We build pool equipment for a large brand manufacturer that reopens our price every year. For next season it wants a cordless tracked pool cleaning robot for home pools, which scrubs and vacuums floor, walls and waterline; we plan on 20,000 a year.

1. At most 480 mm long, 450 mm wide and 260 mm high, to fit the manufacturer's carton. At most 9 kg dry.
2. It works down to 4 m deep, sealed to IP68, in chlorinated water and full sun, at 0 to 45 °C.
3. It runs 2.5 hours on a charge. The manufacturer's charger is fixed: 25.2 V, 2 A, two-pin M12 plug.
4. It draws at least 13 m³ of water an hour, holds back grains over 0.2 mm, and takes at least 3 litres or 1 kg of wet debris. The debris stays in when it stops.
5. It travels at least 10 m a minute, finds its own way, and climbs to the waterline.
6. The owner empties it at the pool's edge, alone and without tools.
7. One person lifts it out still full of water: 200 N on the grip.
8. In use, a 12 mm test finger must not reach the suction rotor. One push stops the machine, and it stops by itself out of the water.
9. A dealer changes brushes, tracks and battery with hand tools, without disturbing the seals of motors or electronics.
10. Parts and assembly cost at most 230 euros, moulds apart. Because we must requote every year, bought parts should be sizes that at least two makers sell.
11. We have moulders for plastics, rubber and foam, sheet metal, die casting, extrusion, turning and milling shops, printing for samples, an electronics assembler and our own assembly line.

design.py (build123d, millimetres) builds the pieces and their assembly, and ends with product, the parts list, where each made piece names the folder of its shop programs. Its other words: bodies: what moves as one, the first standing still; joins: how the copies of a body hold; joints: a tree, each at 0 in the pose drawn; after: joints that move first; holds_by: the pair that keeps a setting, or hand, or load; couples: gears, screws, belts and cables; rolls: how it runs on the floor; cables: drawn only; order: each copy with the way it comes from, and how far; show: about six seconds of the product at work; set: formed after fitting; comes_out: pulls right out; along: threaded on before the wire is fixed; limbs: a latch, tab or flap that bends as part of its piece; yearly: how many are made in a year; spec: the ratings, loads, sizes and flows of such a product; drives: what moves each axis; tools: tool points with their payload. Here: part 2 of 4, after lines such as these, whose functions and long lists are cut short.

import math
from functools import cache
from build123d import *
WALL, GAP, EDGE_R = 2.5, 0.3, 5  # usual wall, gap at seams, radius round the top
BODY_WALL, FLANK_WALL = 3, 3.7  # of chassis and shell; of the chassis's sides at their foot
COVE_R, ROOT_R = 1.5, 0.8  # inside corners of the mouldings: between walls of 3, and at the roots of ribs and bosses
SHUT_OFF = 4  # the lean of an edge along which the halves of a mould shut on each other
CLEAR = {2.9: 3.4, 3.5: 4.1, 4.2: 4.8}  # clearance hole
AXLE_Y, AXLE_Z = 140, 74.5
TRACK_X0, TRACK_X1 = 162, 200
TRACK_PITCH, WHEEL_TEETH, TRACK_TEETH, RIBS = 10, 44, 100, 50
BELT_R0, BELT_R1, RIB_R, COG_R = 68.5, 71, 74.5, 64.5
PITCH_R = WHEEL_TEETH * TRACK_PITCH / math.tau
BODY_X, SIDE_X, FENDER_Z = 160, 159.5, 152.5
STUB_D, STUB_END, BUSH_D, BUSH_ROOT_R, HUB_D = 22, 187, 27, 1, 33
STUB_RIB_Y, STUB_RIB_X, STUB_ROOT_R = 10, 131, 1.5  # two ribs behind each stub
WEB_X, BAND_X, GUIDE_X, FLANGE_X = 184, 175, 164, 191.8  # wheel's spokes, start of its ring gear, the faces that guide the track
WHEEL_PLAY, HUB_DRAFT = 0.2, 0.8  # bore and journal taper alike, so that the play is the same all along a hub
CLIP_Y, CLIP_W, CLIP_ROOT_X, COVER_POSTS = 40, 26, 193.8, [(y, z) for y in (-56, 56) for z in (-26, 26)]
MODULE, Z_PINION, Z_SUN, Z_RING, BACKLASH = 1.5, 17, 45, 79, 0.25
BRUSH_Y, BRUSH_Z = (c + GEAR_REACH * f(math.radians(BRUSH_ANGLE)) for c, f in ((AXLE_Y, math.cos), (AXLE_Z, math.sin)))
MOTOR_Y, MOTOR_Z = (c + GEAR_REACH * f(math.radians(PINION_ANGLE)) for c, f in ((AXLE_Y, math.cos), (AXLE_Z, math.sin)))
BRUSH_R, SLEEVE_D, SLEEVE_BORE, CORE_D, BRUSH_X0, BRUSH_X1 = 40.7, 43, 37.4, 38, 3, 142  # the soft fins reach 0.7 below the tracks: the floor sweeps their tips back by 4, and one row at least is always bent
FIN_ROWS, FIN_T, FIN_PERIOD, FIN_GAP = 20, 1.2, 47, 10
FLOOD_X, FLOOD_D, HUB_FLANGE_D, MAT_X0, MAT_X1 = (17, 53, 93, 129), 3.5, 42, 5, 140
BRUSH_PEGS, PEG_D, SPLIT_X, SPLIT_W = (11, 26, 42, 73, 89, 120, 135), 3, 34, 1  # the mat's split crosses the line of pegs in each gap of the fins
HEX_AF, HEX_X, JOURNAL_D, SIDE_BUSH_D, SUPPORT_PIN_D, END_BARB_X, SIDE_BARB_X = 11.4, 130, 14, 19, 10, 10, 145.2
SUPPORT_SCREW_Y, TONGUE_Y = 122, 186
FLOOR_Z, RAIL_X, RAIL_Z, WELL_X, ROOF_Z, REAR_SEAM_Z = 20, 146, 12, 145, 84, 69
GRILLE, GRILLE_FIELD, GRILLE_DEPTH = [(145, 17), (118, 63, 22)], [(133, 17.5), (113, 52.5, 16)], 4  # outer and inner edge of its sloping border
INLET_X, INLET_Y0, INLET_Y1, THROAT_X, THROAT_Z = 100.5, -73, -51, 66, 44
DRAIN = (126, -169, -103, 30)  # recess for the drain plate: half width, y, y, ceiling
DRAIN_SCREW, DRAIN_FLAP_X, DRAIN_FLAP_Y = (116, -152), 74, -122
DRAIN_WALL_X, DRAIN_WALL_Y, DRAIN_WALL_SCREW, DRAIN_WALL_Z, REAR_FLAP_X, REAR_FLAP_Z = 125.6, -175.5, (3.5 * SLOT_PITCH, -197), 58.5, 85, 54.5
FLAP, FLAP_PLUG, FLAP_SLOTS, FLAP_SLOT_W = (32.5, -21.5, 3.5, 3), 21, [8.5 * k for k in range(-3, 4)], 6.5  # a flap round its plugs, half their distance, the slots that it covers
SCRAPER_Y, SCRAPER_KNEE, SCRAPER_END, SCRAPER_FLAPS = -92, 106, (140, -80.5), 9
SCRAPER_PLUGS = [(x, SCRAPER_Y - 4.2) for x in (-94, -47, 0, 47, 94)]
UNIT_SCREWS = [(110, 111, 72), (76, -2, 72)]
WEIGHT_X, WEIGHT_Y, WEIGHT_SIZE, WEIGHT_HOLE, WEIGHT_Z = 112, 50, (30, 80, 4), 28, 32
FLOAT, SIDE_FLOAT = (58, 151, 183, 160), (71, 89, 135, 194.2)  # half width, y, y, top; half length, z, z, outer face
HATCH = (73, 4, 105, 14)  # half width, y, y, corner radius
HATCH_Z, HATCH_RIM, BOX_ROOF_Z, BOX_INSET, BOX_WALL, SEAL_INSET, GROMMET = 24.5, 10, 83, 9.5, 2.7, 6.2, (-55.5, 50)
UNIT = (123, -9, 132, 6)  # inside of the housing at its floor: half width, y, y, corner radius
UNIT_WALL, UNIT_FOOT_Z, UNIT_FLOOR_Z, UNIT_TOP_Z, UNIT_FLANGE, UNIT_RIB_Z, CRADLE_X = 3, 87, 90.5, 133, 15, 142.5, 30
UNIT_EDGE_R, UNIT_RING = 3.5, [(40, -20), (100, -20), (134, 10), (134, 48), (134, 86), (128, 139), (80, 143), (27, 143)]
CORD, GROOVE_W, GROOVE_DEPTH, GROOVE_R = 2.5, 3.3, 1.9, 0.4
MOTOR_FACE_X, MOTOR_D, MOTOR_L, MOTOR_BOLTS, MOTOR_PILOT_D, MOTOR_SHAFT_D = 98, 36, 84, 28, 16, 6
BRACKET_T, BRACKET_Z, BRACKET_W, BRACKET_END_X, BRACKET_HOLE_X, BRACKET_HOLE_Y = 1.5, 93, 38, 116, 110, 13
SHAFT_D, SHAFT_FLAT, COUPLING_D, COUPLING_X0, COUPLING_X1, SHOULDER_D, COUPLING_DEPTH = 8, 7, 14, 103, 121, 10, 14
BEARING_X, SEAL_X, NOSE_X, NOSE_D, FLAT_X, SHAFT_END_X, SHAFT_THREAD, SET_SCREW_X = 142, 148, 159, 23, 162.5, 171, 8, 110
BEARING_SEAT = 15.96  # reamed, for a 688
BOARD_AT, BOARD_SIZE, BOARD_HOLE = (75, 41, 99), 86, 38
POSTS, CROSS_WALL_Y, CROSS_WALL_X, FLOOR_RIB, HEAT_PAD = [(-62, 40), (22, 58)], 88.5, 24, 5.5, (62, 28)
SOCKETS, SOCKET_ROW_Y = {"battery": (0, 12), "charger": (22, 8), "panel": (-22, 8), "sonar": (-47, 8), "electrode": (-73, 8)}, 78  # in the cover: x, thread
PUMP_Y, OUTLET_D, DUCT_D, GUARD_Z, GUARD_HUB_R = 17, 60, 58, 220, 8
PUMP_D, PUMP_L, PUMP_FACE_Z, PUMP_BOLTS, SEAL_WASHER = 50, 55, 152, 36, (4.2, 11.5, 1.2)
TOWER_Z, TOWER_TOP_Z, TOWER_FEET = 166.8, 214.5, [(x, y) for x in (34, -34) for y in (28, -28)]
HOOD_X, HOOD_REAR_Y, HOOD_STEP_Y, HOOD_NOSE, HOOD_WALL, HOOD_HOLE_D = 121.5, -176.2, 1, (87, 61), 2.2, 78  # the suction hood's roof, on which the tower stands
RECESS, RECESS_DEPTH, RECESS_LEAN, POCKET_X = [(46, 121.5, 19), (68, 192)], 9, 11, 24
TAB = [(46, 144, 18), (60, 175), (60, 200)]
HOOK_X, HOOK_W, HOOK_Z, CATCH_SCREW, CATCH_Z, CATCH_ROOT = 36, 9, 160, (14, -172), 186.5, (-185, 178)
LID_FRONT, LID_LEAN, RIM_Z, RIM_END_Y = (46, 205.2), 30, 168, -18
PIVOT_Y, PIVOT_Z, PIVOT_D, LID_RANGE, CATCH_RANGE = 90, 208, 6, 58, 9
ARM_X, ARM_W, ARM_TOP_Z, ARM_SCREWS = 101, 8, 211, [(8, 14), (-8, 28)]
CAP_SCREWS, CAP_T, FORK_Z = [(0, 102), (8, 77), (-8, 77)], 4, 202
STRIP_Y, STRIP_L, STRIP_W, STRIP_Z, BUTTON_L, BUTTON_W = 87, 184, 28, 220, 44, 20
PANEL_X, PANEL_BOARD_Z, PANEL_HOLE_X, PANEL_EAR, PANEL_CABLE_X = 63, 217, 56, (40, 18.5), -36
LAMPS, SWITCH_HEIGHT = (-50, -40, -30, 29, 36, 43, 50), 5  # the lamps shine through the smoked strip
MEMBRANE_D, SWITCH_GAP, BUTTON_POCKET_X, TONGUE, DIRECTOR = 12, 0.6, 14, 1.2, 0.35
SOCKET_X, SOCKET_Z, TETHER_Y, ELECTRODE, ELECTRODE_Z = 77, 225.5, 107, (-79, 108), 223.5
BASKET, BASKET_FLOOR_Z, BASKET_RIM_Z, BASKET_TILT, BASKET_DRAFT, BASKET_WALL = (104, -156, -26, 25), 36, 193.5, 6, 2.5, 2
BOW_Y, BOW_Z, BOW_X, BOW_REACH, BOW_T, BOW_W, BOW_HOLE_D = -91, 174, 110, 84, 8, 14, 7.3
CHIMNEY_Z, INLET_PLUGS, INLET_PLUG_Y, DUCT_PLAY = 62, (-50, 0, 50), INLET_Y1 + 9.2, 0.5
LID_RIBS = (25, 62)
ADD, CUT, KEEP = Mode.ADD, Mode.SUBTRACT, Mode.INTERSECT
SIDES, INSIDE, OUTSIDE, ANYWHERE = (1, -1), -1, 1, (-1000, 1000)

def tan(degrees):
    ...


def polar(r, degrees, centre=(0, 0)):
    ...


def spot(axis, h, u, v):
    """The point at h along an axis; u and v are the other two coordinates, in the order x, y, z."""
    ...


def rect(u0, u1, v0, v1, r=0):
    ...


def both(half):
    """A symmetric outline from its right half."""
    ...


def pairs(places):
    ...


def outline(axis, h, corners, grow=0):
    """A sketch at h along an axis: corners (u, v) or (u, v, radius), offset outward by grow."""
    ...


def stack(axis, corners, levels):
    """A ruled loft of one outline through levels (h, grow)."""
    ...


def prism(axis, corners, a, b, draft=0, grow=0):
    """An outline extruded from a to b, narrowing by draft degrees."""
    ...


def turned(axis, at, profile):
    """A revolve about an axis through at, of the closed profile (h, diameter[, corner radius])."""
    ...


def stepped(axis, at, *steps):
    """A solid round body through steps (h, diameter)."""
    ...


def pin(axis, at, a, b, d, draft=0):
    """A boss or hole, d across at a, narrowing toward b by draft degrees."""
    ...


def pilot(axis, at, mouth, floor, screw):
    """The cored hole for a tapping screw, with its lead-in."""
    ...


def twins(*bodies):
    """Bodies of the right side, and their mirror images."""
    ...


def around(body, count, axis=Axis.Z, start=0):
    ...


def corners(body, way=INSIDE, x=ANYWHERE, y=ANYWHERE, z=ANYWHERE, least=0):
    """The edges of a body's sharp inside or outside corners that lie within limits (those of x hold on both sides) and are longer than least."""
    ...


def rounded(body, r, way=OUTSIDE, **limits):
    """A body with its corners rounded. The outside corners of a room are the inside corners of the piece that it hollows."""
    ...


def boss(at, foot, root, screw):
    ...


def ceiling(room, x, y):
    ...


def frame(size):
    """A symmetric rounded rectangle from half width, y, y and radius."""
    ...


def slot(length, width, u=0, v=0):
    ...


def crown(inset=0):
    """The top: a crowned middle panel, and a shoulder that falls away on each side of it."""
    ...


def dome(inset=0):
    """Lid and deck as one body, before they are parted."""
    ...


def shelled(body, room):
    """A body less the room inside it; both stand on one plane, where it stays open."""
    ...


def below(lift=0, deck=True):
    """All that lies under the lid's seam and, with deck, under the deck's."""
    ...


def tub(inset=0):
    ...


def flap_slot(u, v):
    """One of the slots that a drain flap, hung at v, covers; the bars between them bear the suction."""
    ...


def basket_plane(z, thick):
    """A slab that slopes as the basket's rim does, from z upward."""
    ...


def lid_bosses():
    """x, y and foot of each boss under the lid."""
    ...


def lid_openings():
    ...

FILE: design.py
def lid_trim():
    """What is not lid: the shell's place, but for the tab, and the deck's."""
    (y, z), gap = LID_FRONT, 0.6
    return [below(GAP + 0.1, False).cut(prism("y", both(TAB), -230, -180)), prism("x", [(y - gap - 100 * tan(LID_LEAN), z - 100), (250, z - 100), (250, z + 55), (y - gap + 55 * tan(LID_LEAN), z + 55)], -250, 250).cut(
        prism("z", rect(-260, 260, -50, 30), 90, 270))]


def lid_pilots():
    return [pilot("z", (x, y), z, ceiling(dome(WALL), x, y) + 0.4, 2.9) for x, y, z in lid_bosses()]


@cache
def lid_hollow():
    """The room under the lid, less its ribs, bosses and the outlet's collar."""
    seal = prism("z", frame(BASKET), 180, 235, -0.5, 0.2).cut(prism("z", frame(BASKET), 180, 235, 0.5, -1)).cut(basket_plane(BASKET_RIM_Z - 30, 30.4))  # closes the basket
    ribs = twins(*(prism("z", rect(x - 0.6, x + 0.6, BASKET[1] + 0.5, BASKET[2] - 7), 180, 235, -0.5) for x in LID_RIBS))  # they run uphill and end short, so that air finds the vents
    spines = [prism("z", rect(x - 0.65, x + 0.65, -20, 40), ARM_TOP_Z + 1.3, 235, -0.5) for x, _, _ in lid_bosses()[:4]]  # they spread the arms' load
    return dome(WALL).cut(*spines, seal.fuse(*(r.cut(basket_plane(BASKET_RIM_Z - 30, 40)) for r in ribs)), pin("z", (0, PUMP_Y), GUARD_Z + 1.2, 235, OUTLET_D + 3, -2), *(boss((x, y), z, 235, 2.9) for x, y, z in lid_bosses()))


def make_lid():
    with BuildPart() as lid:
        add(shelled(dome(), lid_hollow()))
        add([*lid_trim(), *lid_openings(), *lid_pilots()], mode=CUT)
    return lid.part


def make_hinge_arm():
    """A ribbed gooseneck; x = 0 is its middle."""
    pivot, half = (PIVOT_Y, PIVOT_Z), ARM_W / 2
    knee = polar(74, 230, pivot)
    shape = [(*polar(7, 5, pivot), 4), (knee[0] + 1, knee[1] - 7, 12), (11, 170, 22), (8, ARM_TOP_Z), (34, ARM_TOP_Z), (28, 200, 10), (28, 141.5, 15), (*polar(7, 95, pivot), 4)]
    pocket = prism("x", rect(0, 100, 130, ARM_TOP_Z - 3.1), -9, 9).cut(pin("x", pivot, -9, 9, PIVOT_D + 0.8))
    with BuildPart() as arm:
        for s in SIDES:
            add(prism("x", shape, 0, s * half, 1))
            add(prism("x", rect(8, 34, ARM_TOP_Z - 3, ARM_TOP_Z), 0, s * 12, 0.5))
        for s in SIDES:
            add(prism("x", shape, s * (half + 1), s * 1.5, 1, -3) & pocket, mode=CUT)
            add(stepped("x", pivot, (s * (half - 1), PIVOT_D), (s * (half + 3.5), PIVOT_D - 0.06), (s * (half + 4), PIVOT_D - 1)))
        add([pin("x", pivot, -10, 10, 2.2), *(pin("z", p, ARM_TOP_Z - 4, ARM_TOP_Z + 1, CLEAR[2.9]) for p in ARM_SCREWS)], mode=CUT)
    return arm.part


def make_hinge_cap():
    """Closes the deck's two forks under an arm's pins."""
    inner, front, rear = ARM_W / 2 + 0.7, CAP_SCREWS[0][1] + 4.5, CAP_SCREWS[1][1] - 4
    with BuildPart() as cap:
        add(prism("z", both([(11.5, front, 4), (11.5, rear, 2), (inner, rear, 2), (inner, PIVOT_Y + 8, 1)]), FORK_Z, FORK_Z - CAP_T, 1))
        add(twins(prism("z", rect(inner, inner + 2.4, PIVOT_Y - 3, PIVOT_Y + 3), FORK_Z, PIVOT_Z - PIVOT_D / 2 - 0.1, 1)))
        add([pin("z", p, FORK_Z - CAP_T - 1, FORK_Z + 1, CLEAR[2.9]) for p in CAP_SCREWS], mode=CUT)
    return cap.part


def make_catch():
    """A leaf that hangs behind the lid's tab, with a hook for each slot and a paddle for the fingers."""
    (y, z), foot = CATCH_ROOT, CATCH_Z - 2
    leaf = [(-167.5, CATCH_Z), (-181.8, CATCH_Z, 3), (y - 0.8, z + 0.4, 20), (-189.5, 166, 20), (-192.2, HOOK_Z - 9, 10), (-192.2, 133), (-193.2, 131.6), (-193.2, 131), (-190.6, 131), (-190.6, HOOK_Z - 9.2, 8.4),
            (-188, 165.5, 18.4), (y + 0.7, z - 0.3, 18.4), (-180.8, foot - 0.1, 1.2), (-167.5, foot + 0.04)]
    hook = [(-190, HOOK_Z), (-186.4, HOOK_Z), (-186.4, HOOK_Z - 0.8), (-190.5, HOOK_Z - 6)]
    with BuildPart() as catch:
        extrude(outline("x", -POCKET_X + 1.5, leaf), 2 * POCKET_X - 3, dir=(1, 0, 0))
        add(prism("x", [(-191, HOOK_Z + 1), (-188.6, HOOK_Z + 1), (-190, HOOK_Z - 7), (-192.4, HOOK_Z - 7)], -HOOK_X - HOOK_W / 2, HOOK_X + HOOK_W / 2))
        add(twins(prism("x", hook, HOOK_X - HOOK_W, HOOK_X + HOOK_W) & prism("y", rect(HOOK_X - HOOK_W / 2 + 0.1, HOOK_X + HOOK_W / 2 - 0.1, HOOK_Z - 7, HOOK_Z), -191, -185, 0.6)))
        add([pin("z", p, foot - 1, CATCH_Z + 1, CLEAR[2.9]) for p in pairs([CATCH_SCREW])], mode=CUT)
    return catch.part


# ---------------------------------------------------------------- control panel
def panel_cell():
    return rect(-PANEL_X, PANEL_X, STRIP_Y - STRIP_W / 2, STRIP_Y + STRIP_W / 2, 3)


def make_control_strip():
    plan, seat = slot(STRIP_L, STRIP_W, 0, STRIP_Y), SOCKET_Z - 2.4
    with BuildPart() as strip:
        add(prism("z", plan, STRIP_Z, 235, 1) & crown())
        rooms = [prism("z", panel_cell(), STRIP_Z - 1, 230, 1, -1.8), *twins(prism("z", plan, STRIP_Z - 1, 230, 1, -1.8) & prism("z", rect(PANEL_X + 0.2, 99, 60, 110), STRIP_Z - 1, 230, 1))]
        seats = [prism("z", slot(BUTTON_L, BUTTON_W, 0, STRIP_Y), 226, 232, 0, 3), pin("z", (SOCKET_X, STRIP_Y), seat, 232, 26.4, -1)]
        add([rounded(r & crown(2.2), 1, z=(STRIP_Z, 230)).cut(*seats) for r in rooms], mode=CUT)
        add([pin("z", (s * PANEL_HOLE_X, STRIP_Y), PANEL_BOARD_Z + 1.6, 227.5, 6, -1) for s in SIDES])
        add(prism("z", panel_cell(), STRIP_Z, STRIP_Z - TONGUE, 2, -0.9).cut(prism("z", panel_cell(), STRIP_Z + 1, STRIP_Z - 2, 0, -1.78)))  # tongue of the welded joint
        add([prism("z", slot(BUTTON_L, BUTTON_W, 0, STRIP_Y), 222, 235, -0.6, 0.15), *(pilot("z", (s * PANEL_HOLE_X, STRIP_Y), PANEL_BOARD_Z + 1.6, 227, 2.9) for s in SIDES),
             stepped("z", (SOCKET_X, STRIP_Y), (seat - 1, 12.3), (SOCKET_Z, 12.3), (SOCKET_Z, 23), (232, 23.4))], mode=CUT)
    return strip.part


def energy_director():
    """The ridge of 60 degrees on the floor of the back's rebate. It is drawn as moulded, and melts away into the strip's tongue."""
    z, ridge = STRIP_Z - TONGUE, lambda foot, tip: stack("z", panel_cell(), [(z, foot), (z + DIRECTOR, tip)])
    return ridge(-1.33 + DIRECTOR * tan(30), -1.33).cut(ridge(-1.39 - DIRECTOR * tan(30), -1.39))


def make_panel_back():
    """Welded under the strip, it shuts the panel board in."""
    ears = pairs([(PANEL_EAR[0], STRIP_Y + s * PANEL_EAR[1]) for s in SIDES])
    with BuildPart() as back:
        add(rounded(stack("z", panel_cell(), [(STRIP_Z, 0), (STRIP_Z - 4, 0.07), (207, -0.1)]), 2.5, z=(207, 207)))
        add([prism("z", slot(8, 2 * PANEL_EAR[1] + 8, s * PANEL_EAR[0], STRIP_Y), STRIP_Z - 4, STRIP_Z - 6.5, 1) for s in SIDES])
        add([rounded(prism("z", panel_cell(), STRIP_Z + 1, 209, 1, -1.8), 0.9, z=(209, 209)), prism("z", panel_cell(), STRIP_Z + 1, STRIP_Z - TONGUE, 1, -0.8), pin("z", (PANEL_CABLE_X, STRIP_Y), 205, 210, 8), *(pin("z", p, STRIP_Z - 8, STRIP_Z, CLEAR[2.9]) for p in ears)], mode=CUT)
        add(energy_director())
        add([prism("z", slot(1.5, 16, x, STRIP_Y), 208.5, PANEL_BOARD_Z, 1) for x in (-19, -7, 7, 19)])  # ribs that carry the board under the button
        fillet(corners(back.part, z=(209, 209)), 0.5)
    return back.part


def make_button():
    """A block that stands on the board. Only the membrane in its middle gives: 4 m of water put 0.8 N on the switch, which needs 2.6."""
    plan, board = slot(BUTTON_L, BUTTON_W, 0, STRIP_Y), PANEL_BOARD_Z + 1.6
    with BuildPart() as button:
        add([prism("z", plan, board, 226.9, 0.6, 1.6), prism("z", plan, 226, 230.4, 0.6)])  # the skirt is squeezed 0.9 between board and strip
        fillet(button.edges().group_by(Axis.Z)[-1], 0.8)
        add([pin("z", (0, STRIP_Y), board, 228.6, MEMBRANE_D, 1), *twins(prism("z", rect(BUTTON_POCKET_X - 5, BUTTON_POCKET_X + 5, STRIP_Y - 6, STRIP_Y + 6, 3), board, 226.4, 1))], mode=CUT)
        add(pin("z", (0, STRIP_Y), 229, board + SWITCH_HEIGHT + SWITCH_GAP, 4.5, 2))
    return button.part


def make_charging_cap():
    """Plugs the socket; its strap goes over the top and is tethered in the deck."""
    at, top, skin = (SOCKET_X, STRIP_Y), SOCKET_Z + 7, 227.6
    strap = [(STRIP_Y - 3, top - 1), (STRIP_Y - 3, top + 2.2), (TETHER_Y + 3.5, top + 2.2, 5), (TETHER_Y + 3.5, skin + 0.4), (TETHER_Y - 3.5, skin + 0.4), (TETHER_Y - 3.5, top - 1)]
    with BuildPart() as cap:
        add(turned("z", at, [(SOCKET_Z - 2, 6), (SOCKET_Z - 2, 8.4), (SOCKET_Z - 1, 9.5), (SOCKET_Z + 2.6, 9.5), (SOCKET_Z + 2.6, 26, 0.6), (top - 1.8, 26, 0.8), (top - 1.8, 23), (top, 22, 0.8), (top, 0), (top - 3, 0), (top - 3, 6)]))
        add([prism("x", strap, SOCKET_X, SOCKET_X + s * 5, 1) for s in SIDES])
        add(rubber_plug("z", (SOCKET_X, TETHER_Y), skin + 1, -4.4))
    return cap.part


# ---------------------------------------------------------------- basket and flaps
def basket_wall(inset=0):
    return prism("z", frame(BASKET), 210, BASKET_FLOOR_Z + inset, BASKET_DRAFT, (210 - BASKET_RIM_Z) * tan(BASKET_DRAFT) - inset)


def basket_windows():
    """Windows for the mesh, by the slide that forms them: right, rear and front."""
    rows = ((48, 100), (107, 158))
    return ([prism("x", rect(a, b, *z, 4), 110, 90, 1) for a, b in ((-131, -94), (-88, -51)) for z in rows],
            *([prism("y", rect(x - 23, x + 23, *z, 4), y0, y1, 1) for x in (-52, 0, 52) for z in rows] for y0, y1 in ((-162, -142), (-20, -36))))


def make_mesh():
    """A sleeve that is heat-sealed to the inside of the frame, round each window."""
    with BuildPart() as mesh:
        add(basket_wall(BASKET_WALL) & prism("z", rect(-120, 120, -170, 0), 43, 163))
        add(basket_wall(BASKET_WALL + 0.4), mode=CUT)
    return mesh.part


def throat(*levels):
    """A body round the inlet's throat, through levels (z, distance from it)."""
    return stack("z", rect(-THROAT_X, THROAT_X, INLET_Y0, INLET_Y1, 1), levels)


def chimney_socket():
    """Goes over the chassis's inlet duct with a lead-in. Its ledge lies on the duct's rim, so that no dirt gets round the mesh."""
    fit = BODY_WALL + DUCT_PLAY
    return [throat((BASKET_FLOOR_Z - 1, fit + 1.4), (BASKET_FLOOR_Z + 2, fit + 0.3), (THROAT_Z, fit)), throat((THROAT_Z, 0.4), (THROAT_Z + BASKET_WALL, 0.3))]


def shelf_pocket():
    """Cores out the shelf that holds the inlet flap."""
    return prism("z", slot(116, 5.2, 0, INLET_PLUG_Y), CHIMNEY_Z - 2, BASKET_FLOOR_Z - 1, -0.6)

def make_basket():
    right, rear, front = basket_windows()
    band = basket_plane(BASKET_RIM_Z - 24, 22) & prism("z", rect(-200, 200, -200, 0), TOWER_Z + 1, 220)
    ribs = [prism("z", rect(x - 0.9, x + 0.9, BASKET[1] - 2.5, BASKET[1] + 3), 195, 155, 0.6) for x in range(-70, 71, 20)] + twins(*(prism("z", rect(BASKET[0] - 3, BASKET[0] + 2.5, y - 0.9, y + 0.9), 200, 160, 0.6) for y in (-70, -55)))
    flange = basket_plane(BASKET_RIM_Z - 3.5, 3.5)
    stop = prism("z", [(BASKET[0] - 1, BOW_Y + BOW_W / 2), (BOW_X + 6, BOW_Y + BOW_W / 2, 1), (BOW_X + 6, BOW_Y + 15, 2), (BASKET[0] - 1, BOW_Y + 29)], 200, 185, 1) & flange  # for the upright handle
    gusset = prism("x", rect(BOW_Y - 24, BOW_Y, BOW_Z - 1.1, BOW_Z + 1.1), BASKET[0] - 2.5, BOW_X - 1, 0.6) & prism("z", [(100, BOW_Y), (BOW_X - 1, BOW_Y), (BOW_X - 1, BOW_Y - 6), (100, BOW_Y - 27)], 160, 190)
    with BuildPart() as basket:
        add(basket_wall().cut(basket_plane(BASKET_RIM_Z, 40)))
        add([prism("z", frame(BASKET), 210, 175, 1, 4.3) & flange, *(r & band for r in ribs),
             *twins(pin("x", (BOW_Y, BOW_Z), BOW_X - 0.3, BASKET[0] - 2.5, 11, -1), stop, gusset)])
        shelf = prism("z", rect(-60, 60, INLET_Y1, INLET_Y1 + 14, 2), CHIMNEY_Z, BASKET_FLOOR_Z, -0.6)
        add(basket_wall(BASKET_WALL).cut(throat((BASKET_FLOOR_Z, 6), (CHIMNEY_Z, 5.2)), shelf), mode=CUT)
        add([*chimney_socket(), throat((THROAT_Z + BASKET_WALL, 3.1), (CHIMNEY_Z + 1, 3.3)), shelf_pocket(), *(pin("z", (x, INLET_PLUG_Y), 55, 65, 3.6) for x in INLET_PLUGS),
             *twins(*right, pin("x", (BOW_Y, BOW_Z), BOW_X, BASKET[0] - 5, 6.2, 0.6)), *rear, *front], mode=CUT)
    return basket.part


def bow(grow):
    return rect(-BOW_X - grow, BOW_X + grow, BOW_Y - BOW_REACH + BOW_T - grow, 20, 39 + grow)


def bow_pockets():
    """The pockets in the handle's outer face."""
    half = BOW_W / 2 - 3
    spool = stack("z", bow(2.4), [(BOW_Z - half - 0.2, 8), (BOW_Z - half + 0.2, 0), (BOW_Z + half - 0.2, 0), (BOW_Z + half + 0.2, 8)])
    groove = prism("z", bow(BOW_T + 1), BOW_Z - half - 0.2, BOW_Z + half + 0.2).cut(spool, *twins(prism("x", rect(BOW_Y - 9, 40, 150, 200), 100, 125, 1, 0.2)), prism("z", rect(-101, 101, BOW_Y, 40), 150, 200))
    return groove.cut(*(prism("y", rect(x - 0.9, x + 0.9, 150, 200), -178, -150, -0.6) for x in range(-75, 76, 25)))


def make_basket_handle():
    with BuildPart() as handle:
        for s in SIDES:
            add(prism("z", bow(BOW_T), BOW_Z, BOW_Z + s * BOW_W / 2, 1).cut(prism("z", bow(0), BOW_Z, BOW_Z + s * (BOW_W / 2 + 1), -1)))
        add(prism("x", rect(-200, BOW_Y + BOW_W / 2, BOW_Z - BOW_W / 2, BOW_Z + BOW_W / 2, BOW_W / 2), -130, 130), mode=KEEP)
        add(bow_pockets(), mode=CUT)
        fillet(corners(handle.part), 1.2)
        add([*twins(stepped("x", (BOW_Y, BOW_Z), (BOW_X - 1, BOW_HOLE_D), (BOW_X + 3, BOW_HOLE_D), (BOW_X + 3, 10.4), (BOW_X + BOW_T + 1, 10.6)))], mode=CUT)
    return handle.part


def make_handle_pin():
    """Split, with a barb that springs out inside the basket's wall."""
    with BuildPart() as peg:
        add(turned("x", (0, 0), [(-12.1, 0), (-12, 5), (-9.7, 6.8), (-9.15, 6.8), (-9.1, 5.85), (-0.3, 6), (-0.28, BOW_HOLE_D - 0.3), (3.3, BOW_HOLE_D - 0.3), (3.35, 9.6), (5.6, 9.5, 0.8), (6, 0)]))
        add([prism("y", rect(-13, 2, -0.8, 0.8), 0, s * 4, -1) for s in SIDES], mode=CUT)
    return peg.part


def rubber_plug(axis, at, root, reach):
    """A barbed plug that is pulled through a hole of 3.6; its barb begins reach from its root."""
    way = math.copysign(1, reach)
    return stepped(axis, at, (root, 3.5), (root + reach, 3.5), (root + reach, 4.7), (root + reach + way * 0.5, 4.7), (root + reach + way * 2.45, 2.6))


def make_drain_flap():
    """Lies under z = 0 and hangs from two plugs; suction holds it shut. It is short enough to swing clear of the grille."""
    with BuildPart() as flap:
        extrude(outline("z", 0, frame(FLAP)), 1.2, dir=(0, 0, -1))
        add([rubber_plug("z", (s * FLAP_PLUG, 0), 0, BODY_WALL + 0.05) for s in SIDES])
    return flap.part


def make_inlet_flap():
    """A stiff plate on a thin hinge: it keeps the debris in the basket when the pump stops."""
    with BuildPart() as flap:
        extrude(outline("z", CHIMNEY_Z, rect(-THROAT_X - 5.5, THROAT_X + 5.5, INLET_Y0 - 5.5, INLET_Y1 + 13, 3)), 1.2, dir=(0, 0, 1))
        add(prism("z", rect(-THROAT_X - 5.5, THROAT_X + 5.5, INLET_Y0 - 5.5, INLET_Y1, 3), CHIMNEY_Z + 1.2, CHIMNEY_Z + 3, 10, -0.5))
        add([rubber_plug("z", (x, INLET_PLUG_Y), CHIMNEY_Z, -2.05) for x in INLET_PLUGS])
    return flap.part


def make_scraper():
    line = both([(SCRAPER_KNEE, SCRAPER_Y), SCRAPER_END, (SCRAPER_END[0] + 0.6, SCRAPER_END[1] - 1.9), (SCRAPER_KNEE + 0.3, SCRAPER_Y - 2)])
    slits = [(k / SCRAPER_FLAPS * 2 - 1) * SCRAPER_KNEE for k in range(SCRAPER_FLAPS + 1)] + [s * (SCRAPER_KNEE + 21) for s in SIDES]
    with BuildPart() as scraper:
        add(prism("z", line, FLOOR_Z, 1.5, 1))
        add(prism("y", rect(-SCRAPER_END[0], SCRAPER_END[0], 1.5, 30, 5), -100, -70), mode=KEEP)
        add([prism("z", rect(x - 0.5, x + 0.5, -100, -70), 0, FLOOR_Z - 4) for x in slits], mode=CUT)
        add([prism("z", rect(-SCRAPER_KNEE + 3, SCRAPER_KNEE - 3, SCRAPER_Y - 9.5, SCRAPER_Y - 1), FLOOR_Z, FLOOR_Z - 2), *(rubber_plug("z", p, FLOOR_Z, BODY_WALL + 0.05) for p in SCRAPER_PLUGS)])
    return scraper.part


def make_drain_plate():
    plan, seat = rect(-DRAIN[0], DRAIN[0], DRAIN[1], DRAIN[2], 9), FLOOR_Z + 5.5
    with BuildPart() as plate:
        add(rounded(prism("z", plan, FLOOR_Z, DRAIN[3], 1, -0.4), COVE_R - GAP, z=(DRAIN[3], DRAIN[3])))  # its rim clears the cove of the recess
        add(prism("z", plan, FLOOR_Z + 2.2, DRAIN[3] + 1, -1, -2.6).cut(*(pin("z", p, seat, FLOOR_Z, 10.6, -1) for p in pairs([DRAIN_SCREW]))), mode=CUT)
        fillet(corners(plate.part), 1)
        add([*twins(*(prism("z", rect(x, x + 9, -166, -114, 1), FLOOR_Z - 1, FLOOR_Z + 4) for x in (53, 69.5, 86))),
             *(stepped("z", p, (FLOOR_Z - 1, 6.8), (seat - 2, 6.6), (seat - 2, CLEAR[2.9]), (seat, CLEAR[2.9]), (seat, 8.4), (DRAIN[3] + 1, 8.6)) for p in pairs([DRAIN_SCREW])),
             prism("z", rect(-19, 47, -166, -112, 4), FLOOR_Z - 1, FLOOR_Z + 0.4), prism("z", rect(-45, -27, -166, -112, 4), FLOOR_Z - 1, FLOOR_Z + 0.4)], mode=CUT)  # fields for labels
    return plate.part


def drain_windows():
    y = (DRAIN_WALL_Y - 1, DRAIN_WALL_Y + 5)
    return twins(*(prism("y", flap_slot(REAR_FLAP_X + x, REAR_FLAP_Z), *y) for x in FLAP_SLOTS), *(pin("y", (REAR_FLAP_X + s * FLAP_PLUG, REAR_FLAP_Z), *y, 3.6) for s in SIDES))


def drain_wall_span():
    """What lies between the drain wall's leaning ends."""
    return prism("y", both([(DRAIN_WALL_X + DRAIN_WALL_Z * tan(SHUT_OFF), 0), (DRAIN_WALL_X - 20 * tan(SHUT_OFF), DRAIN_WALL_Z + 20)]), -300, 0)


def make_drain_wall():
    """Shuts the suction room off from the grille; round its ends the rest of the hull floods and drains."""
    top = DRAIN_WALL_Z + WALL
    with BuildPart() as wall:
        add(prism("z", rect(-140, 140, -215, DRAIN_WALL_Y + BODY_WALL), FLOOR_Z, top + 5, 0.6) & drain_wall_span())
        add([rounded(prism("z", rect(-150, 150, -220, DRAIN_WALL_Y), FLOOR_Z - 1, DRAIN_WALL_Z, 0.6), WALL / 2, z=(DRAIN_WALL_Z, DRAIN_WALL_Z)),
             prism("z", rect(-150, 150, -220, -160), top, top + 6).cut(prism("z", rect(-110, 110, DRAIN_WALL_Y + 0.55, -150), top, top + 7, 0.7))], mode=CUT)  # a lip stays, which backs the hood
        add(tub(GRILLE_DEPTH + BODY_WALL + GAP).cut(prism("z", rect(-150, 150, -220, 0), 0, FLOOR_Z + BODY_WALL + GAP)), mode=KEEP)
        add([boss(p, top + 9, top - 1, 3.5) for p in pairs([DRAIN_WALL_SCREW])])
        add([*drain_windows(), *(pilot("z", p, DRAIN_WALL_Z, top + 10, 3.5) for p in pairs([DRAIN_WALL_SCREW]))], mode=CUT)
    return wall.part


def hood_body(inset=0):
    plan = both([(HOOD_X, HOOD_REAR_Y, 10), (HOOD_X, HOOD_STEP_Y, 4), (HOOD_NOSE[0], HOOD_STEP_Y, 2), (*HOOD_NOSE, 4)])
    return rounded(prism("z", plan, TOWER_Z - inset, 10, -0.7, -inset), 1.5 * HOOD_WALL - inset, z=(TOWER_Z - inset, TOWER_Z))


def hood_foot():
    """What the hood stands on, without a gap: drain wall, drain recess, floor, and the ribs on the motor unit's cover."""
    wall, recess, floor, unit = DRAIN_WALL_Z + WALL, DRAIN[3] + BODY_WALL, FLOOR_Z + BODY_WALL, UNIT_RIB_Z
    rear, step, front = DRAIN_WALL_Y + BODY_WALL - 0.1, DRAIN[2] + BODY_WALL + 0.2, UNIT[1] - UNIT_FLANGE - 0.9
    return prism("x", [(-250, -50), (-250, wall), (rear, wall), (rear + 1.5, recess), (step, recess, 2 * COVE_R), (step + 0.6, floor, COVE_R), (front - 6.5, floor), (front, unit), (150, unit), (150, -50)], -200, 200)


def hood_ribs():
    """They hang from the hood's roof between basket and pump, and keep fingers off the impeller while the basket is out."""
    return [prism("z", rect(x - 1.2, x + 1.2, BASKET[2] - 0.5, BASKET[2] + 8.5), TOWER_Z - 1, UNIT_RIB_Z + 0.5, 0.5) for x in range(-115, 116, 10)]


def hood_hollow():
    collar, roof = basket_wall(-2.4) & prism("z", rect(-200, 200, -200, 0), TOWER_Z - 6, 200), TOWER_Z - HOOD_WALL  # round the basket
    return rounded(hood_body(HOOD_WALL).cut(collar), HOOD_WALL / 2, y=(HOOD_REAR_Y + 10, 0), z=(roof, roof)).cut(*hood_ribs())


def hood_holes():
    return [basket_wall(-0.4) & prism("z", rect(-200, 200, -200, 0), TOWER_Z - 6, 200), pin("z", (0, PUMP_Y), TOWER_Z + 1, TOWER_Z - 3, HOOD_HOLE_D, 1), *(pin("z", p, TOWER_Z + 1, TOWER_Z - 3, CLEAR[3.5]) for p in tower_feet())]


def make_suction_hood():
    """Encloses the clean side of the basket and leads it to the pump, which so draws through the inlet and not through the hull's seams."""
    with BuildPart() as hood:
        add(hood_body())
        add([hood_hollow(), hood_foot(), *hood_holes()], mode=CUT)
    return hood.part


def make_float():
    """Closed-cell foam under the nose, with a groove for the sensor's lead. With floats and trim weights the robot weighs about 0.4 kg under water."""
    with BuildPart() as block:
        add(prism("z", frame((*FLOAT[:3], 4)), ROOF_Z + BODY_WALL, FLOAT[3], 1, 0.3))
        fillet(block.edges().group_by(Axis.Z)[-1], 2.5)
        add(prism("y", both([(4, FLOAT[3] + 1), (3, FLOAT[3] - 10, 2)]), FLOAT[1] - 1, FLOAT[2] + 1), mode=CUT)
    return block.part


def make_side_float():
    """Closed-cell foam inside a track's loop, on the upper posts of the side cover."""
    half, low, high, face = SIDE_FLOAT
    with BuildPart() as block:
        add(prism("x", rect(-half, half, low, high, 8), SIDE_X, face, 1))
        add([stepped("x", (y, AXLE_Z + z), (SIDE_X - 1, 16.3), (SIDE_X + ROOT_R, 12.65), (171.3, 12.3), (171.3, 10.4), (face + 1, 9.7)) for y, z in COVER_POSTS if z > 0], mode=CUT)
    return block.part


def make_trim_weight():
    with BuildPart() as weight:
        Box(*WEIGHT_SIZE, align=(Align.CENTER, Align.CENTER, Align.MIN))
        with Locations(*((0, s * WEIGHT_HOLE) for s in SIDES)):
            Hole(3.5 / 2)
    return weight.part


# ---------------------------------------------------------------- tracks, wheels and gears: the axis is x, and x runs as on the right side
def gear(teeth, x, thin=0.0, ring=False):
    """The outline of an involute gear at x, a tooth toward +y; of a ring gear, the outline of its hollow."""
    r = MODULE * teeth / 2
    base, inv = r * math.cos(math.radians(20)), lambda a: math.tan(a) - a
    low, high = (r - 0.8 * MODULE + thin, r + 1.25 * MODULE + thin) if ring else (r - 1.25 * MODULE - thin, r + MODULE - thin)
    width = math.pi * MODULE / 2 + (1 if ring else -1) * (BACKLASH / 2 + 2 * thin)
    half = lambda q: math.degrees(width / (2 * r) + inv(math.radians(20)) - inv(math.acos(min(base / q, 1))))
    start, edges = max(low, base + 0.01), []
    for k in range(teeth):
        middle = (k + 0.5 * ring) * 360 / teeth
        at = lambda q, a: spot("x", x, *polar(q, middle + a))
        flank = lambda s: [at(q, s * half(q)) for q in (start, (start + high) / 2, high)]
        foot = [[Edge.make_line(at(low, s * half(start)), at(start, s * half(start)))] if start > low else [] for s in (-1, 1)]
        edges += [*foot[0], Edge.make_three_point_arc(*flank(-1)), Edge.make_three_point_arc(at(high, -half(high)), at(high, 0), at(high, half(high))), Edge.make_three_point_arc(*flank(1)[::-1]), *foot[1],
                  Edge.make_three_point_arc(at(low, half(start)), at(low, 180 / teeth), at(low, 360 / teeth - half(start)))]
    return Wire(edges)


def toothed(teeth, a, b, ring=False):
    """Teeth from a to b, with half a degree of draft."""
    return Solid.make_loft([gear(teeth, a, 0, ring), gear(teeth, b, abs(b - a) * tan(0.55), ring)], ruled=True)


def on_track(s, short=0.0):
    """The place s along the track's pitch line from the top of the idler, as a Location whose origin lies PITCH_R inside that line and whose +z points outward. short: the share of its length that a free track lacks."""
    run, bend = 2 * AXLE_Y, math.pi * PITCH_R
    side, s = divmod(s, run + bend)
    return Pos(0, 0, AXLE_Z) * Rot(X=-180 * side) * Pos(0, (min(s, run) - AXLE_Y) * (1 - short), 0) * Rot(X=-math.degrees(max(s - run, 0) / PITCH_R)) * Pos(0, 0, -short * PITCH_R)


def track_loop(short):
    """x = 0 is its inner edge, z = 0 the floor."""
    width, centre = TRACK_X1 - TRACK_X0, AXLE_Y * (1 - short)
    oval = lambda r: rect(-centre - r, centre + r, AXLE_Z - r, AXLE_Z + r, r)
    cog = prism("x", both([(1.4, COG_R), (2.3, BELT_R0 + 0.5)]), GUIDE_X + 0.4 - TRACK_X0, FLANGE_X - 0.4 - TRACK_X0)
    rib = prism("x", both([(2.3, BELT_R1 - 0.3), (0.9, RIB_R + 0.5)]), -1, width + 1) & prism("y", [(0, BELT_R0), (0, BELT_R1 + 0.4), (3.5, RIB_R, 2), (width - 3.5, RIB_R, 2), (width, BELT_R1 + 0.4), (width, BELT_R0)], -5, 5)
    with BuildPart() as track:
        add(prism("x", oval(BELT_R1 - short * PITCH_R), 0, width).cut(prism("x", oval(BELT_R0 - short * PITCH_R), -1, width + 1)))
        add([*(on_track(k * TRACK_PITCH, short) * cog for k in range(TRACK_TEETH)), *(on_track((k + 0.5) * TRACK_TEETH * TRACK_PITCH / RIBS, short) * rib for k in range(RIBS))])
    return track.part


def make_track():
    """As it runs, stretched over the wheels."""
    return track_loop(0)


def wheel_windows(bore):
    window = prism("x", [(*polar(r, a), 4) for r, a in ((HUB_D / 2 + 11, -19), (bore, -26), (bore * 1.08, 0), (bore, 26), (HUB_D / 2 + 11, 19))], WEB_X - 1, STUB_END + 1)
    return around(window, 5, Axis.X)


def cog_pockets(outward):
    """Every other pocket for the track's cogs opens outward, the rest inward, so that their blind ends guide the track both ways."""
    pocket = [(*polar(r, a), 0.5) for r, a in ((COG_R - 0.3, -1.5), (BELT_R0 + 2, -2.4), (BELT_R0 + 2, 2.4), (COG_R - 0.3, 1.5))]
    body = prism("x", pocket, GUIDE_X, FLANGE_X + 3, -0.5) if outward else prism("x", pocket, FLANGE_X, TRACK_X0 - 1, -0.5)
    return around(body, WHEEL_TEETH // 2, Axis.X, outward * 360 / WHEEL_TEETH)


def pocket_mouths():
    """A shallow relief along the edges of each outward pocket, which widens toward its open end; the flanks under it stay straight."""
    def section(x):
        run, floor = (x - GUIDE_X) * tan(SHUT_OFF), BELT_R0 - 0.6 - (x - GUIDE_X) * tan(0.5)
        return outline("x", x, rect(floor, BELT_R0 - 0.2 + run, -2.55 - 0.8 * run, 2.55 + 0.8 * run)).outer_wire()

    return around(Solid.make_loft([section(GUIDE_X), section(FLANGE_X + 3)], ruled=True), WHEEL_TEETH // 2, Axis.X, 360 / WHEEL_TEETH)


def bush_diameter(x):
    """The running face of a wheel's bush."""
    return BUSH_D - 2 * (x - TRACK_X0) * tan(HUB_DRAFT)


def hub_diameter(x):
    """The outside of a wheel's hub, on which the intermediate gear runs."""
    return HUB_D - WHEEL_PLAY + 2 * (x - TRACK_X0) * tan(HUB_DRAFT)


def wheel(ring):
    rim, web, shoulder = 61.4, STUB_END - 0.3, 172.4
    with BuildPart() as part:
        add([pin("x", (0, 0), FLANGE_X, TRACK_X0, 2 * BELT_R0, 0.7), pin("x", (0, 0), FLANGE_X, FLANGE_X + 2.2, 2 * BELT_R0 - 0.2)])
        add([*cog_pockets(False), *cog_pockets(True)], mode=CUT)
        add(pocket_mouths(), mode=CUT)
        inside = [turned("x", (0, 0), [(TRACK_X0 - 1, hub_diameter(TRACK_X0 - 1)), (TRACK_X0 - 1, 2 * rim + 0.15), (BAND_X, 2 * rim - 0.3), (BAND_X, HUB_D + 2.6), (shoulder, HUB_D + 2.5), (shoulder, hub_diameter(shoulder))])]
        inside += [(toothed(Z_RING, WEB_X, BAND_X, True) if ring else pin("x", (0, 0), BAND_X, WEB_X, 2 * rim - 0.3, 1)).cut(pin("x", (0, 0), BAND_X - 1, WEB_X + 1, HUB_D + 2.6, -1))]
        bore = stepped("x", (0, 0), (TRACK_X0 - 1, BUSH_D + 2 + 2 * BUSH_ROOT_R), *((x, bush_diameter(x) + WHEEL_PLAY) for x in (TRACK_X0 + BUSH_ROOT_R, web + 1)))
        add([*inside, rounded(pin("x", (0, 0), FLANGE_X + 3, web, 2 * rim, 1), WALL / 2, x=(web, web)), *wheel_windows(50), bore], mode=CUT)
        fillet(corners(part.part, x=(WEB_X, WEB_X), least=100), WALL / 2)  # where the spokes meet hub and rim
        add(around(prism("x", rect(-61.8, -21.5, -0.9, 0.9), web - 0.5, web + 4.5, 1), 5, Axis.X))  # ribs on the spokes
        fillet(corners(part.part, x=(web, web), least=20), 0.5)
    return part.part


def make_drive_wheel():
    return wheel(True)


def make_idler():
    return wheel(False)


def make_wheel_bush():
    """Keyed in the slots of the chassis's stub."""
    with BuildPart() as bush:
        add(turned("x", (0, 0), [(SIDE_X + STUB_ROOT_R, STUB_D + 0.15), (SIDE_X, STUB_D + 2 * STUB_ROOT_R), (SIDE_X, 44), (TRACK_X0 - 0.3, 44), (TRACK_X0 - 0.3, BUSH_D, BUSH_ROOT_R), (STUB_END - 0.5, bush_diameter(STUB_END - 0.5)),
                                 (STUB_END, BUSH_D - 1.4), (STUB_END, STUB_D - 0.35)]))
        add([prism("x", rect(s * 8.9, s * 11.5, -1.4, 1.4), STUB_END - 4, STUB_END - 12, 0.6) for s in SIDES])
    return bush.part


def make_retaining_disc():
    with BuildPart() as disc:
        add(pin("x", (0, 0), STUB_END, STUB_END + 2.5, 40, 2))
        add([prism("x", rect(s * 7, s * 10.4, -1.45, 1.45), STUB_END, STUB_END - 3.5, 1) for s in SIDES])
        add(pin("x", (0, 0), STUB_END - 1, STUB_END + 3, CLEAR[4.2]), mode=CUT)
    return disc.part


def flatted(d, across, a, b, axis="x", flats=1):
    """A round with a flat toward the first cross axis, or one on each side; across is measured over one flat and the round."""
    return pin(axis, (0, 0), a, b, d) & prism(axis, rect(-d if flats == 1 else d / 2 - across, across - d / 2, -d, d), a, b)


def make_pinion():
    end = SHAFT_END_X + 2.5
    with BuildPart() as pinion:
        add(toothed(Z_PINION, FLAT_X, end))
        add([flatted(SHAFT_D + 0.1, SHAFT_FLAT + 0.1, FLAT_X - 1, SHAFT_END_X, flats=2), pin("x", (0, 0), FLAT_X - 0.1, FLAT_X + 0.5, SHAFT_D + 1.3, 45), pin("x", (0, 0), SHAFT_END_X - 1, end + 1, 3.4),
             turned("x", (0, 0), [(end + 1, 13.4), (end + 1, 17.2), (FLAT_X + 2.5, 16.8), (FLAT_X + 2.5, 13.8)])], mode=CUT)
    return pinion.part


def make_intermediate_gear():
    a, b = TRACK_X0 + 0.1, 172.1
    with BuildPart() as sun:
        add(toothed(Z_SUN, a, b))
        add([pin("x", (0, 0), a - 1, b + 1, hub_diameter(a - 1) + WHEEL_PLAY, -HUB_DRAFT), *(turned("x", (0, 0), [(x, HUB_D + 5.4), (x, 57.6), (floor, 57.4), (floor, HUB_D + 5.6)]) for x, floor in ((a - 1, a + 3.6), (b + 1, b - 3.6)))], mode=CUT)
    return sun.part


def hexagon(across):
    return [polar(across / math.sqrt(3), 60 * k) for k in range(6)]


def make_brush_gear():
    """Its inboard half runs in the intermediate gear, its outboard half in the wheel's ring."""
    with BuildPart() as part:
        add(toothed(Z_PINION, TRACK_X0, WEB_X - 1))
        add([pin("x", (0, 0), TRACK_X0, BRUSH_X1, JOURNAL_D, 0.5), prism("x", hexagon(HEX_AF), BRUSH_X1, HEX_X, 0.5)])
        add(stepped("x", (0, 0), (HEX_X - 1, CLEAR[3.5]), (HEX_X + 3, CLEAR[3.5]), (HEX_X + 3, 7.4), (TRACK_X0 + 3, 8), (TRACK_X0 + 3, 16), (WEB_X, 16.4)), mode=CUT)
    return part.part


def make_side_bush():
    """Its barb springs out behind the wall of the brush well."""
    with BuildPart() as bush:
        add(turned("x", (0, 0), [(BRUSH_X1 + 0.5, JOURNAL_D - 0.1), (BRUSH_X1 + 0.5, SIDE_BUSH_D - 1.4), (SIDE_BARB_X - 0.6, SIDE_BUSH_D + 0.3), (SIDE_BARB_X, SIDE_BUSH_D + 0.3), (SIDE_BARB_X, SIDE_BUSH_D - 0.5),
                                 (156, SIDE_BUSH_D - 0.2), (156.7, SIDE_BUSH_D + 0.05), (SIDE_X, SIDE_BUSH_D + 0.05), (SIDE_X, 24),
                                 (TRACK_X0 - 0.4, 24), (TRACK_X0 - 0.4, JOURNAL_D + 0.4)]))
    return bush.part


def core_bore():
    return turned("x", (0, 0), [(BRUSH_X0 + 1, 0), (BRUSH_X0 + 1, 33.8), (BRUSH_X1 - WALL, 31.4, WALL / 2), (BRUSH_X1 - WALL, 17.6, WALL / 2), (HEX_X - WALL, 17.2), (HEX_X - WALL, 7.8, ROOT_R), (HEX_X - 13, 7.5), (HEX_X - 13, 0)])


def core_windows():
    """For the barbs of the end bush."""
    return [prism("z", rect(END_BARB_X - 0.1, END_BARB_X + 3.6, -3, 3), s * 15, s * 20).cut(core_bore()) for s in SIDES]


def flood_holes(r0, r1):
    """They let the air out of the brush's core."""
    return [pin("z", (x, 0), s * r0, s * r1, FLOOD_D) for x in FLOOD_X for s in SIDES]


def make_brush_core():
    """The mat is buttoned on its row of pegs."""
    r = SLEEVE_D / 2
    with BuildPart() as core:
        add([stepped("x", (0, 0), (MAT_X0, CORE_D), (MAT_X1, CORE_D), (MAT_X1, HUB_FLANGE_D), (BRUSH_X1, HUB_FLANGE_D)),
             *(stepped("y", (x, 0), (CORE_D / 2 - 1, PEG_D), (r, PEG_D), (r, PEG_D + 1.6), (r + 0.5, PEG_D + 1.6), (r + 1.4, PEG_D - 0.4)) for x in BRUSH_PEGS)])
        add([core_bore(), *core_windows(), *flood_holes(14, 20), prism("x", [(*p, 0.5) for p in hexagon(HEX_AF + 0.2)], BRUSH_X1 + 0.1, HEX_X, 0.5), pilot("x", (0, 0), HEX_X, HEX_X - 11.2, 3.5),
             turned("x", (0, 0), [(HEX_X + 1, 6.2), (HEX_X + 1, 10.8), (HEX_X - 0.4, 10.6), (HEX_X - 0.4, 6.4)])], mode=CUT)  # room for the gear's gate mark
    return core.part


def make_end_bush():
    a, b = BRUSH_X0 - 0.8, BRUSH_X0 + 11
    with BuildPart() as bush:
        add(turned("x", (0, 0), [(a, SUPPORT_PIN_D + 1.3), (a, HUB_FLANGE_D - 0.2), (MAT_X0, HUB_FLANGE_D), (MAT_X0, 33.7), (b - 0.6, 33.5), (b, 32.6), (b, 29.6), (a + 2.6, 29.2), (a + 2.6, 15), (b, 14.6),
                                 (b, SUPPORT_PIN_D + 0.2), (a + 0.5, SUPPORT_PIN_D + 0.4)]))
        add([prism("y", [(END_BARB_X, s * 16), (END_BARB_X, s * 17.4), (END_BARB_X + 0.6, s * 17.4), (END_BARB_X + 3.2, s * 16.4), (END_BARB_X + 3.2, s * 16)], -2.7, 2.7) for s in SIDES])
    return bush.part


def fin_rows():
    """Each row's gaps lie one step further along, so that they wind round the brush."""
    blade = prism("x", [(SLEEVE_D / 2 - 0.3, -FIN_T / 2 - 0.2), (BRUSH_R, 0.1 - FIN_T / 2), (BRUSH_R, FIN_T / 2 - 0.1), (SLEEVE_D / 2 - 0.3, FIN_T / 2 + 0.2)], 0, BRUSH_X1 + 1)
    for k in range(FIN_ROWS):
        starts = [BRUSH_X0 + 13 + (n - k / FIN_ROWS) * FIN_PERIOD + FIN_GAP for n in range(-2, 4)]
        spans = [(max(a, BRUSH_X0), min(a + FIN_PERIOD - FIN_GAP, BRUSH_X1)) for a in starts]
        yield from ((blade & prism("z", [(a, 0), (b, 0), (b, BRUSH_R, 1.5), (a, BRUSH_R, 1.5)], -2, 2)).rotate(Axis.X, -90 - (k + 0.5) * 360 / FIN_ROWS) for a, b in spans if b - a > 5)


def mat_split(r0, r1):
    """The meander along which the mat opens; its two edges reach over the pegs in turn."""
    turns, lane, half = [SPLIT_X + k * FIN_PERIOD for k in range(3)], 360 / FIN_ROWS, SPLIT_W / 2
    along = [prism("x", rect(r0, r1, -half, half), a - half, b + half).rotate(Axis.X, lane * (-1) ** k) for k, (a, b) in enumerate(zip([0, *turns], [*turns, BRUSH_X1]))]
    return along + [Solid.revolve(outline("z", 0, rect(x - half, x + half, r0, r1)), 2 * lane, Axis.X).rotate(Axis.X, -lane) for x in turns]


def make_brush_sleeve():
    """The right one: a mat that is opened, wrapped round the core and buttoned, and so is changed in place."""
    r = (SLEEVE_BORE / 2 - 1, SLEEVE_D / 2 + 1)
    with BuildPart() as sleeve:
        add(turned("x", (0, 0), rect(MAT_X0, MAT_X1, SLEEVE_BORE, SLEEVE_D)).rotate(Axis.X, 45))
        add([*mat_split(*r), *(pin("y", (x, 0), *r, PEG_D) for x in BRUSH_PEGS), *flood_holes(*r)], mode=CUT)
        add(list(fin_rows()))
    return sleeve.part


def make_left_brush_sleeve():
    with BuildPart() as sleeve:
        add(make_brush_sleeve())
        mirror(about=Plane.YZ, mode=Mode.REPLACE)
    return sleeve.part


def make_centre_support():
    y, z = BRUSH_Y, BRUSH_Z
    blade = [(130, FLOOR_Z - 3.5), (146, FLOOR_Z - 1, 20), (y + 15, z - 14, 12), (TONGUE_Y + 6, 70, 20), (TONGUE_Y + 6, ROOF_Z + 2.3, 1), (TONGUE_Y - 6, ROOF_Z + 2.3, 1), (TONGUE_Y - 6, 72, 20), (y - 10, z + 10, 20), (130, FLOOR_Z + 10)]
    with BuildPart() as support:
        extrude(outline("x", -1.5, blade), 3, dir=(1, 0, 0))
        add(twins(prism("x", rect(SUPPORT_SCREW_Y - 5.5, 133, FLOOR_Z - 3.5, FLOOR_Z), 0, 6.5, 0.6), prism("x", rect(TONGUE_Y - 5, TONGUE_Y + 5, ROOF_Z - 3, ROOF_Z), 0, 4),  # foot, and shoulder under the well's roof
                  stepped("x", (y, z), (1, SUPPORT_PIN_D), (BRUSH_X0 + 10, SUPPORT_PIN_D - 0.2), (BRUSH_X0 + 11, SUPPORT_PIN_D - 2))))
        fillet(corners(support.part, z=(z - SUPPORT_PIN_D, ROOF_Z - 3), least=5), 1.2)  # the roots of pins and shoulder
        add([pin("z", (0, SUPPORT_SCREW_Y), FLOOR_Z - 5, FLOOR_Z + 1, CLEAR[3.5]), *twins(rounded(pin("x", (y, z), BRUSH_X0 + 12, 1.3, 5, 0.6), ROOT_R))], mode=CUT)
    return support.part


def cover_body(inset=0):
    """The side cover's face: a crowned border round a dished field."""
    r = BELT_R0 - 1.2
    section = [(0, 197 - inset), (33 - inset * 0.2, 197 - inset, 8), (42 - inset * 0.1, 201 - inset, 6), (54, 201 - inset, 60), (r - inset, 199.6 - inset, ROOT_R if inset else 1.5), (r - inset * 0.95, 196.2 - inset * 0.2), (r - inset * 0.95, 185), (0, 185)]
    face = outline("y", 0, [(x, h, *more) for h, x, *more in section])
    end = Solid.revolve(face, -180, Axis.X).translate((0, AXLE_Y, 0))
    run = Solid.extrude(face.translate((0, -AXLE_Y, 0)), (0, 2 * AXLE_Y, 0))
    return end.fuse(end.mirror(Plane.XZ), run, run.mirror(Plane.XY))

def make_side_cover():
    """It guards the gears, so its two ribbed clips have square barbs: a blade put in under the track presses them aside."""
    catch_x = SIDE_X - FLANK_WALL + 0.4
    clip = [(196, CLIP_Y - 1.3), (196, CLIP_Y + 3.2), (CLIP_ROOT_X, CLIP_Y + 3), (CLIP_ROOT_X, CLIP_Y + 1.2, WALL / 2), (catch_x, CLIP_Y + 1.15), (catch_x, CLIP_Y + 2.1), (catch_x - 1.4, CLIP_Y + 2.1), (catch_x - 5.5, CLIP_Y + 0.2), (catch_x - 5.5, CLIP_Y - 0.8)]
    rib = lambda s, z: Solid.make_loft([outline("x", x, rect(s * (CLIP_Y - depth), s * CLIP_Y, z - t, z + t)).outer_wire() for x, depth, t in ((196, 5.5, 1), (SIDE_X + 2, 1.4, 0.65))], ruled=True)
    with BuildPart() as cover:
        add(cover_body())
        add([cover_body(WALL), prism("x", rect(-220, 220, -80, 80), 180, 196.2).cut(prism("x", rect(-AXLE_Y - 50, AXLE_Y + 50, -50, 50, 50), 180, 200))], mode=CUT)
        add([*(prism("z", [(x, s * y, *r) for x, y, *r in clip], -CLIP_W / 2, CLIP_W / 2) for s in SIDES), *(rib(s, z) for s in SIDES for z in (-8, 8)),
             *(turned("x", p, [(195.8, 4.8), (195.8, 9.2), (SIDE_X + 0.6, 8.55), (SIDE_X, 7.6), (SIDE_X, 5.5)]) for p in COVER_POSTS)])
        fillet(corners(cover.part, x=(197 - WALL, 197 - WALL)).filter_by(GeomType.CIRCLE), 0.5)  # the posts' roots
    return cover.part


# ---------------------------------------------------------------- sealed motor unit and battery box
def unit_inside(a, b, grow=0):
    return prism("z", frame(UNIT), a, b, -1, grow + (a - UNIT_FLOOR_Z) * tan(1))


def cord_line(size, grow):
    return outline("z", 0, frame(size), grow).outer_wire()


def groove(size, grow, face, way):
    floor = face + way * GROOVE_DEPTH
    return rounded(prism("z", frame(size), face - way, floor, 0, grow + GROOVE_W / 2).cut(prism("z", frame(size), face - 2 * way, face + 3 * way, 0, grow - GROOVE_W / 2)), GROOVE_R, z=(floor, floor))


def cord(size, grow):
    path = cord_line(size, grow)
    with BuildPart() as ring_:
        with BuildSketch(Plane(path @ 0, z_dir=path % 0)):
            Circle(CORD / 2)
        sweep(path=path)
    return ring_.part


def make_housing_seal():
    return cord(UNIT, 4.4)


def make_battery_seal():
    return cord(HATCH, -SEAL_INSET)


def board_holes():
    return [(BOARD_AT[0] + s * BOARD_HOLE, BOARD_AT[1] + t * BOARD_HOLE) for s in SIDES for t in SIDES]


def bracket_holes():
    return pairs([(BRACKET_HOLE_X, MOTOR_Y + s * BRACKET_HOLE_Y) for s in SIDES])


def nose_bore():
    return stepped("x", (MOTOR_Y, MOTOR_Z), (UNIT[0] - 1, 14.2), (BEARING_X - 0.25, 14.6), (BEARING_X, 15.4), (BEARING_X, BEARING_SEAT), (BEARING_X + 5.4, BEARING_SEAT), (SEAL_X, 17.9), (NOSE_X - 0.8, 17.9), (NOSE_X + 0.2, 19.4))


def make_motor_housing():
    floor, under = UNIT_FOOT_Z, UNIT_TOP_Z - 4.4
    ring_screws = pairs(UNIT_RING)
    rib = lambda x, y0, y1, high: prism("z", rect(x - 1, x + 1, y0, y1), UNIT_FLOOR_Z + high, floor, -1)
    ribs = [rib(0, -11, 134, 2.3), *twins(*(rib(x, CROSS_WALL_Y, 134, 2.3) for x in (60, 90)))]
    ribs += [rib(x, 50 if x == 60 else -11, CROSS_WALL_Y, FLOOR_RIB) for x in (-90, -60, -30, 30, 60, 90)]  # one is short, for the heat pad
    ribs += twins(prism("z", rect(CROSS_WALL_X, UNIT[0] + 2, CROSS_WALL_Y - 0.8, CROSS_WALL_Y + 0.8), UNIT_TOP_Z, floor, -0.5))  # with the posts, these walls hold floor and cover apart under water
    ribs += twins(prism("z", rect(CRADLE_X - 1.1, CRADLE_X + 1.1, CROSS_WALL_Y, 134), MOTOR_Z - 6, floor, -1).cut(pin("x", (MOTOR_Y, MOTOR_Z), 0, 60, MOTOR_D + 0.3)))  # cradles for the motors' tails
    with BuildPart() as housing:
        add([rounded(unit_inside(floor, UNIT_TOP_Z, UNIT_WALL), UNIT_EDGE_R, z=(floor, floor)), prism("z", frame(UNIT), UNIT_TOP_Z, under, 1, UNIT_FLANGE + 0.5)])
        fillet(corners(housing.part), COVE_R)
        add([*(boss(p, UNIT_TOP_Z - 12.5, under + 1, 3.5) for p in ring_screws),
             *(boss((x, y), z, floor + 1, 4.2) for x, y, z in pairs(UNIT_SCREWS)), *(boss(p, BRACKET_Z - 14.5, floor + 1, 3.5) for p in bracket_holes()),
             *twins(pin("x", (MOTOR_Y, MOTOR_Z), NOSE_X, UNIT[0] + 1.5, NOSE_D - 0.1, -0.5))])
        fillet(corners(housing.part), ROOT_R)
        standing = [*ribs, *(boss(p, BOARD_AT[2], floor, 2.9) for p in board_holes()), *(boss(p, BRACKET_Z, floor, 3.5) for p in bracket_holes()), *(pin("z", p, UNIT_TOP_Z, floor, 8.4, -0.6) for p in POSTS)]
        add(rounded(unit_inside(UNIT_FLOOR_Z, UNIT_TOP_Z + 1), COVE_R, z=(UNIT_FLOOR_Z, UNIT_FLOOR_Z)).cut(*standing), mode=CUT)
        fillet(corners(housing.part), ROOT_R)
        over_nose = prism("y", [(UNIT[0] + 5.5, under), (145, under + 0.4), (145, under - 1)], MOTOR_Y - 13, MOTOR_Y + 13)  # draft for the slide
        add([groove(UNIT, 4.4, UNIT_TOP_Z, -1), *twins(nose_bore(), over_nose), *(pilot("z", p, UNIT_TOP_Z, UNIT_TOP_Z - 11, 3.5) for p in ring_screws), *(pilot("z", (x, y), z, floor, 4.2) for x, y, z in pairs(UNIT_SCREWS)),
             *(pilot("z", p, BOARD_AT[2], UNIT_FLOOR_Z - 0.5, 2.9) for p in board_holes()), *(pilot("z", p, BRACKET_Z, BRACKET_Z - 12.2, 3.5) for p in bracket_holes()),
             *(pin("z", p, floor - 1, UNIT_TOP_Z - WALL, 4.9, 0.55) for p in POSTS)], mode=CUT)
    return housing.part


def socket_place(name):
    return SOCKETS[name][0], SOCKET_ROW_Y


def pump_bolts():
    return [polar(PUMP_BOLTS / 2, 90 * k) for k in range(4)]


def tower_feet():
    return [(x, PUMP_Y + y) for x, y in TOWER_FEET]
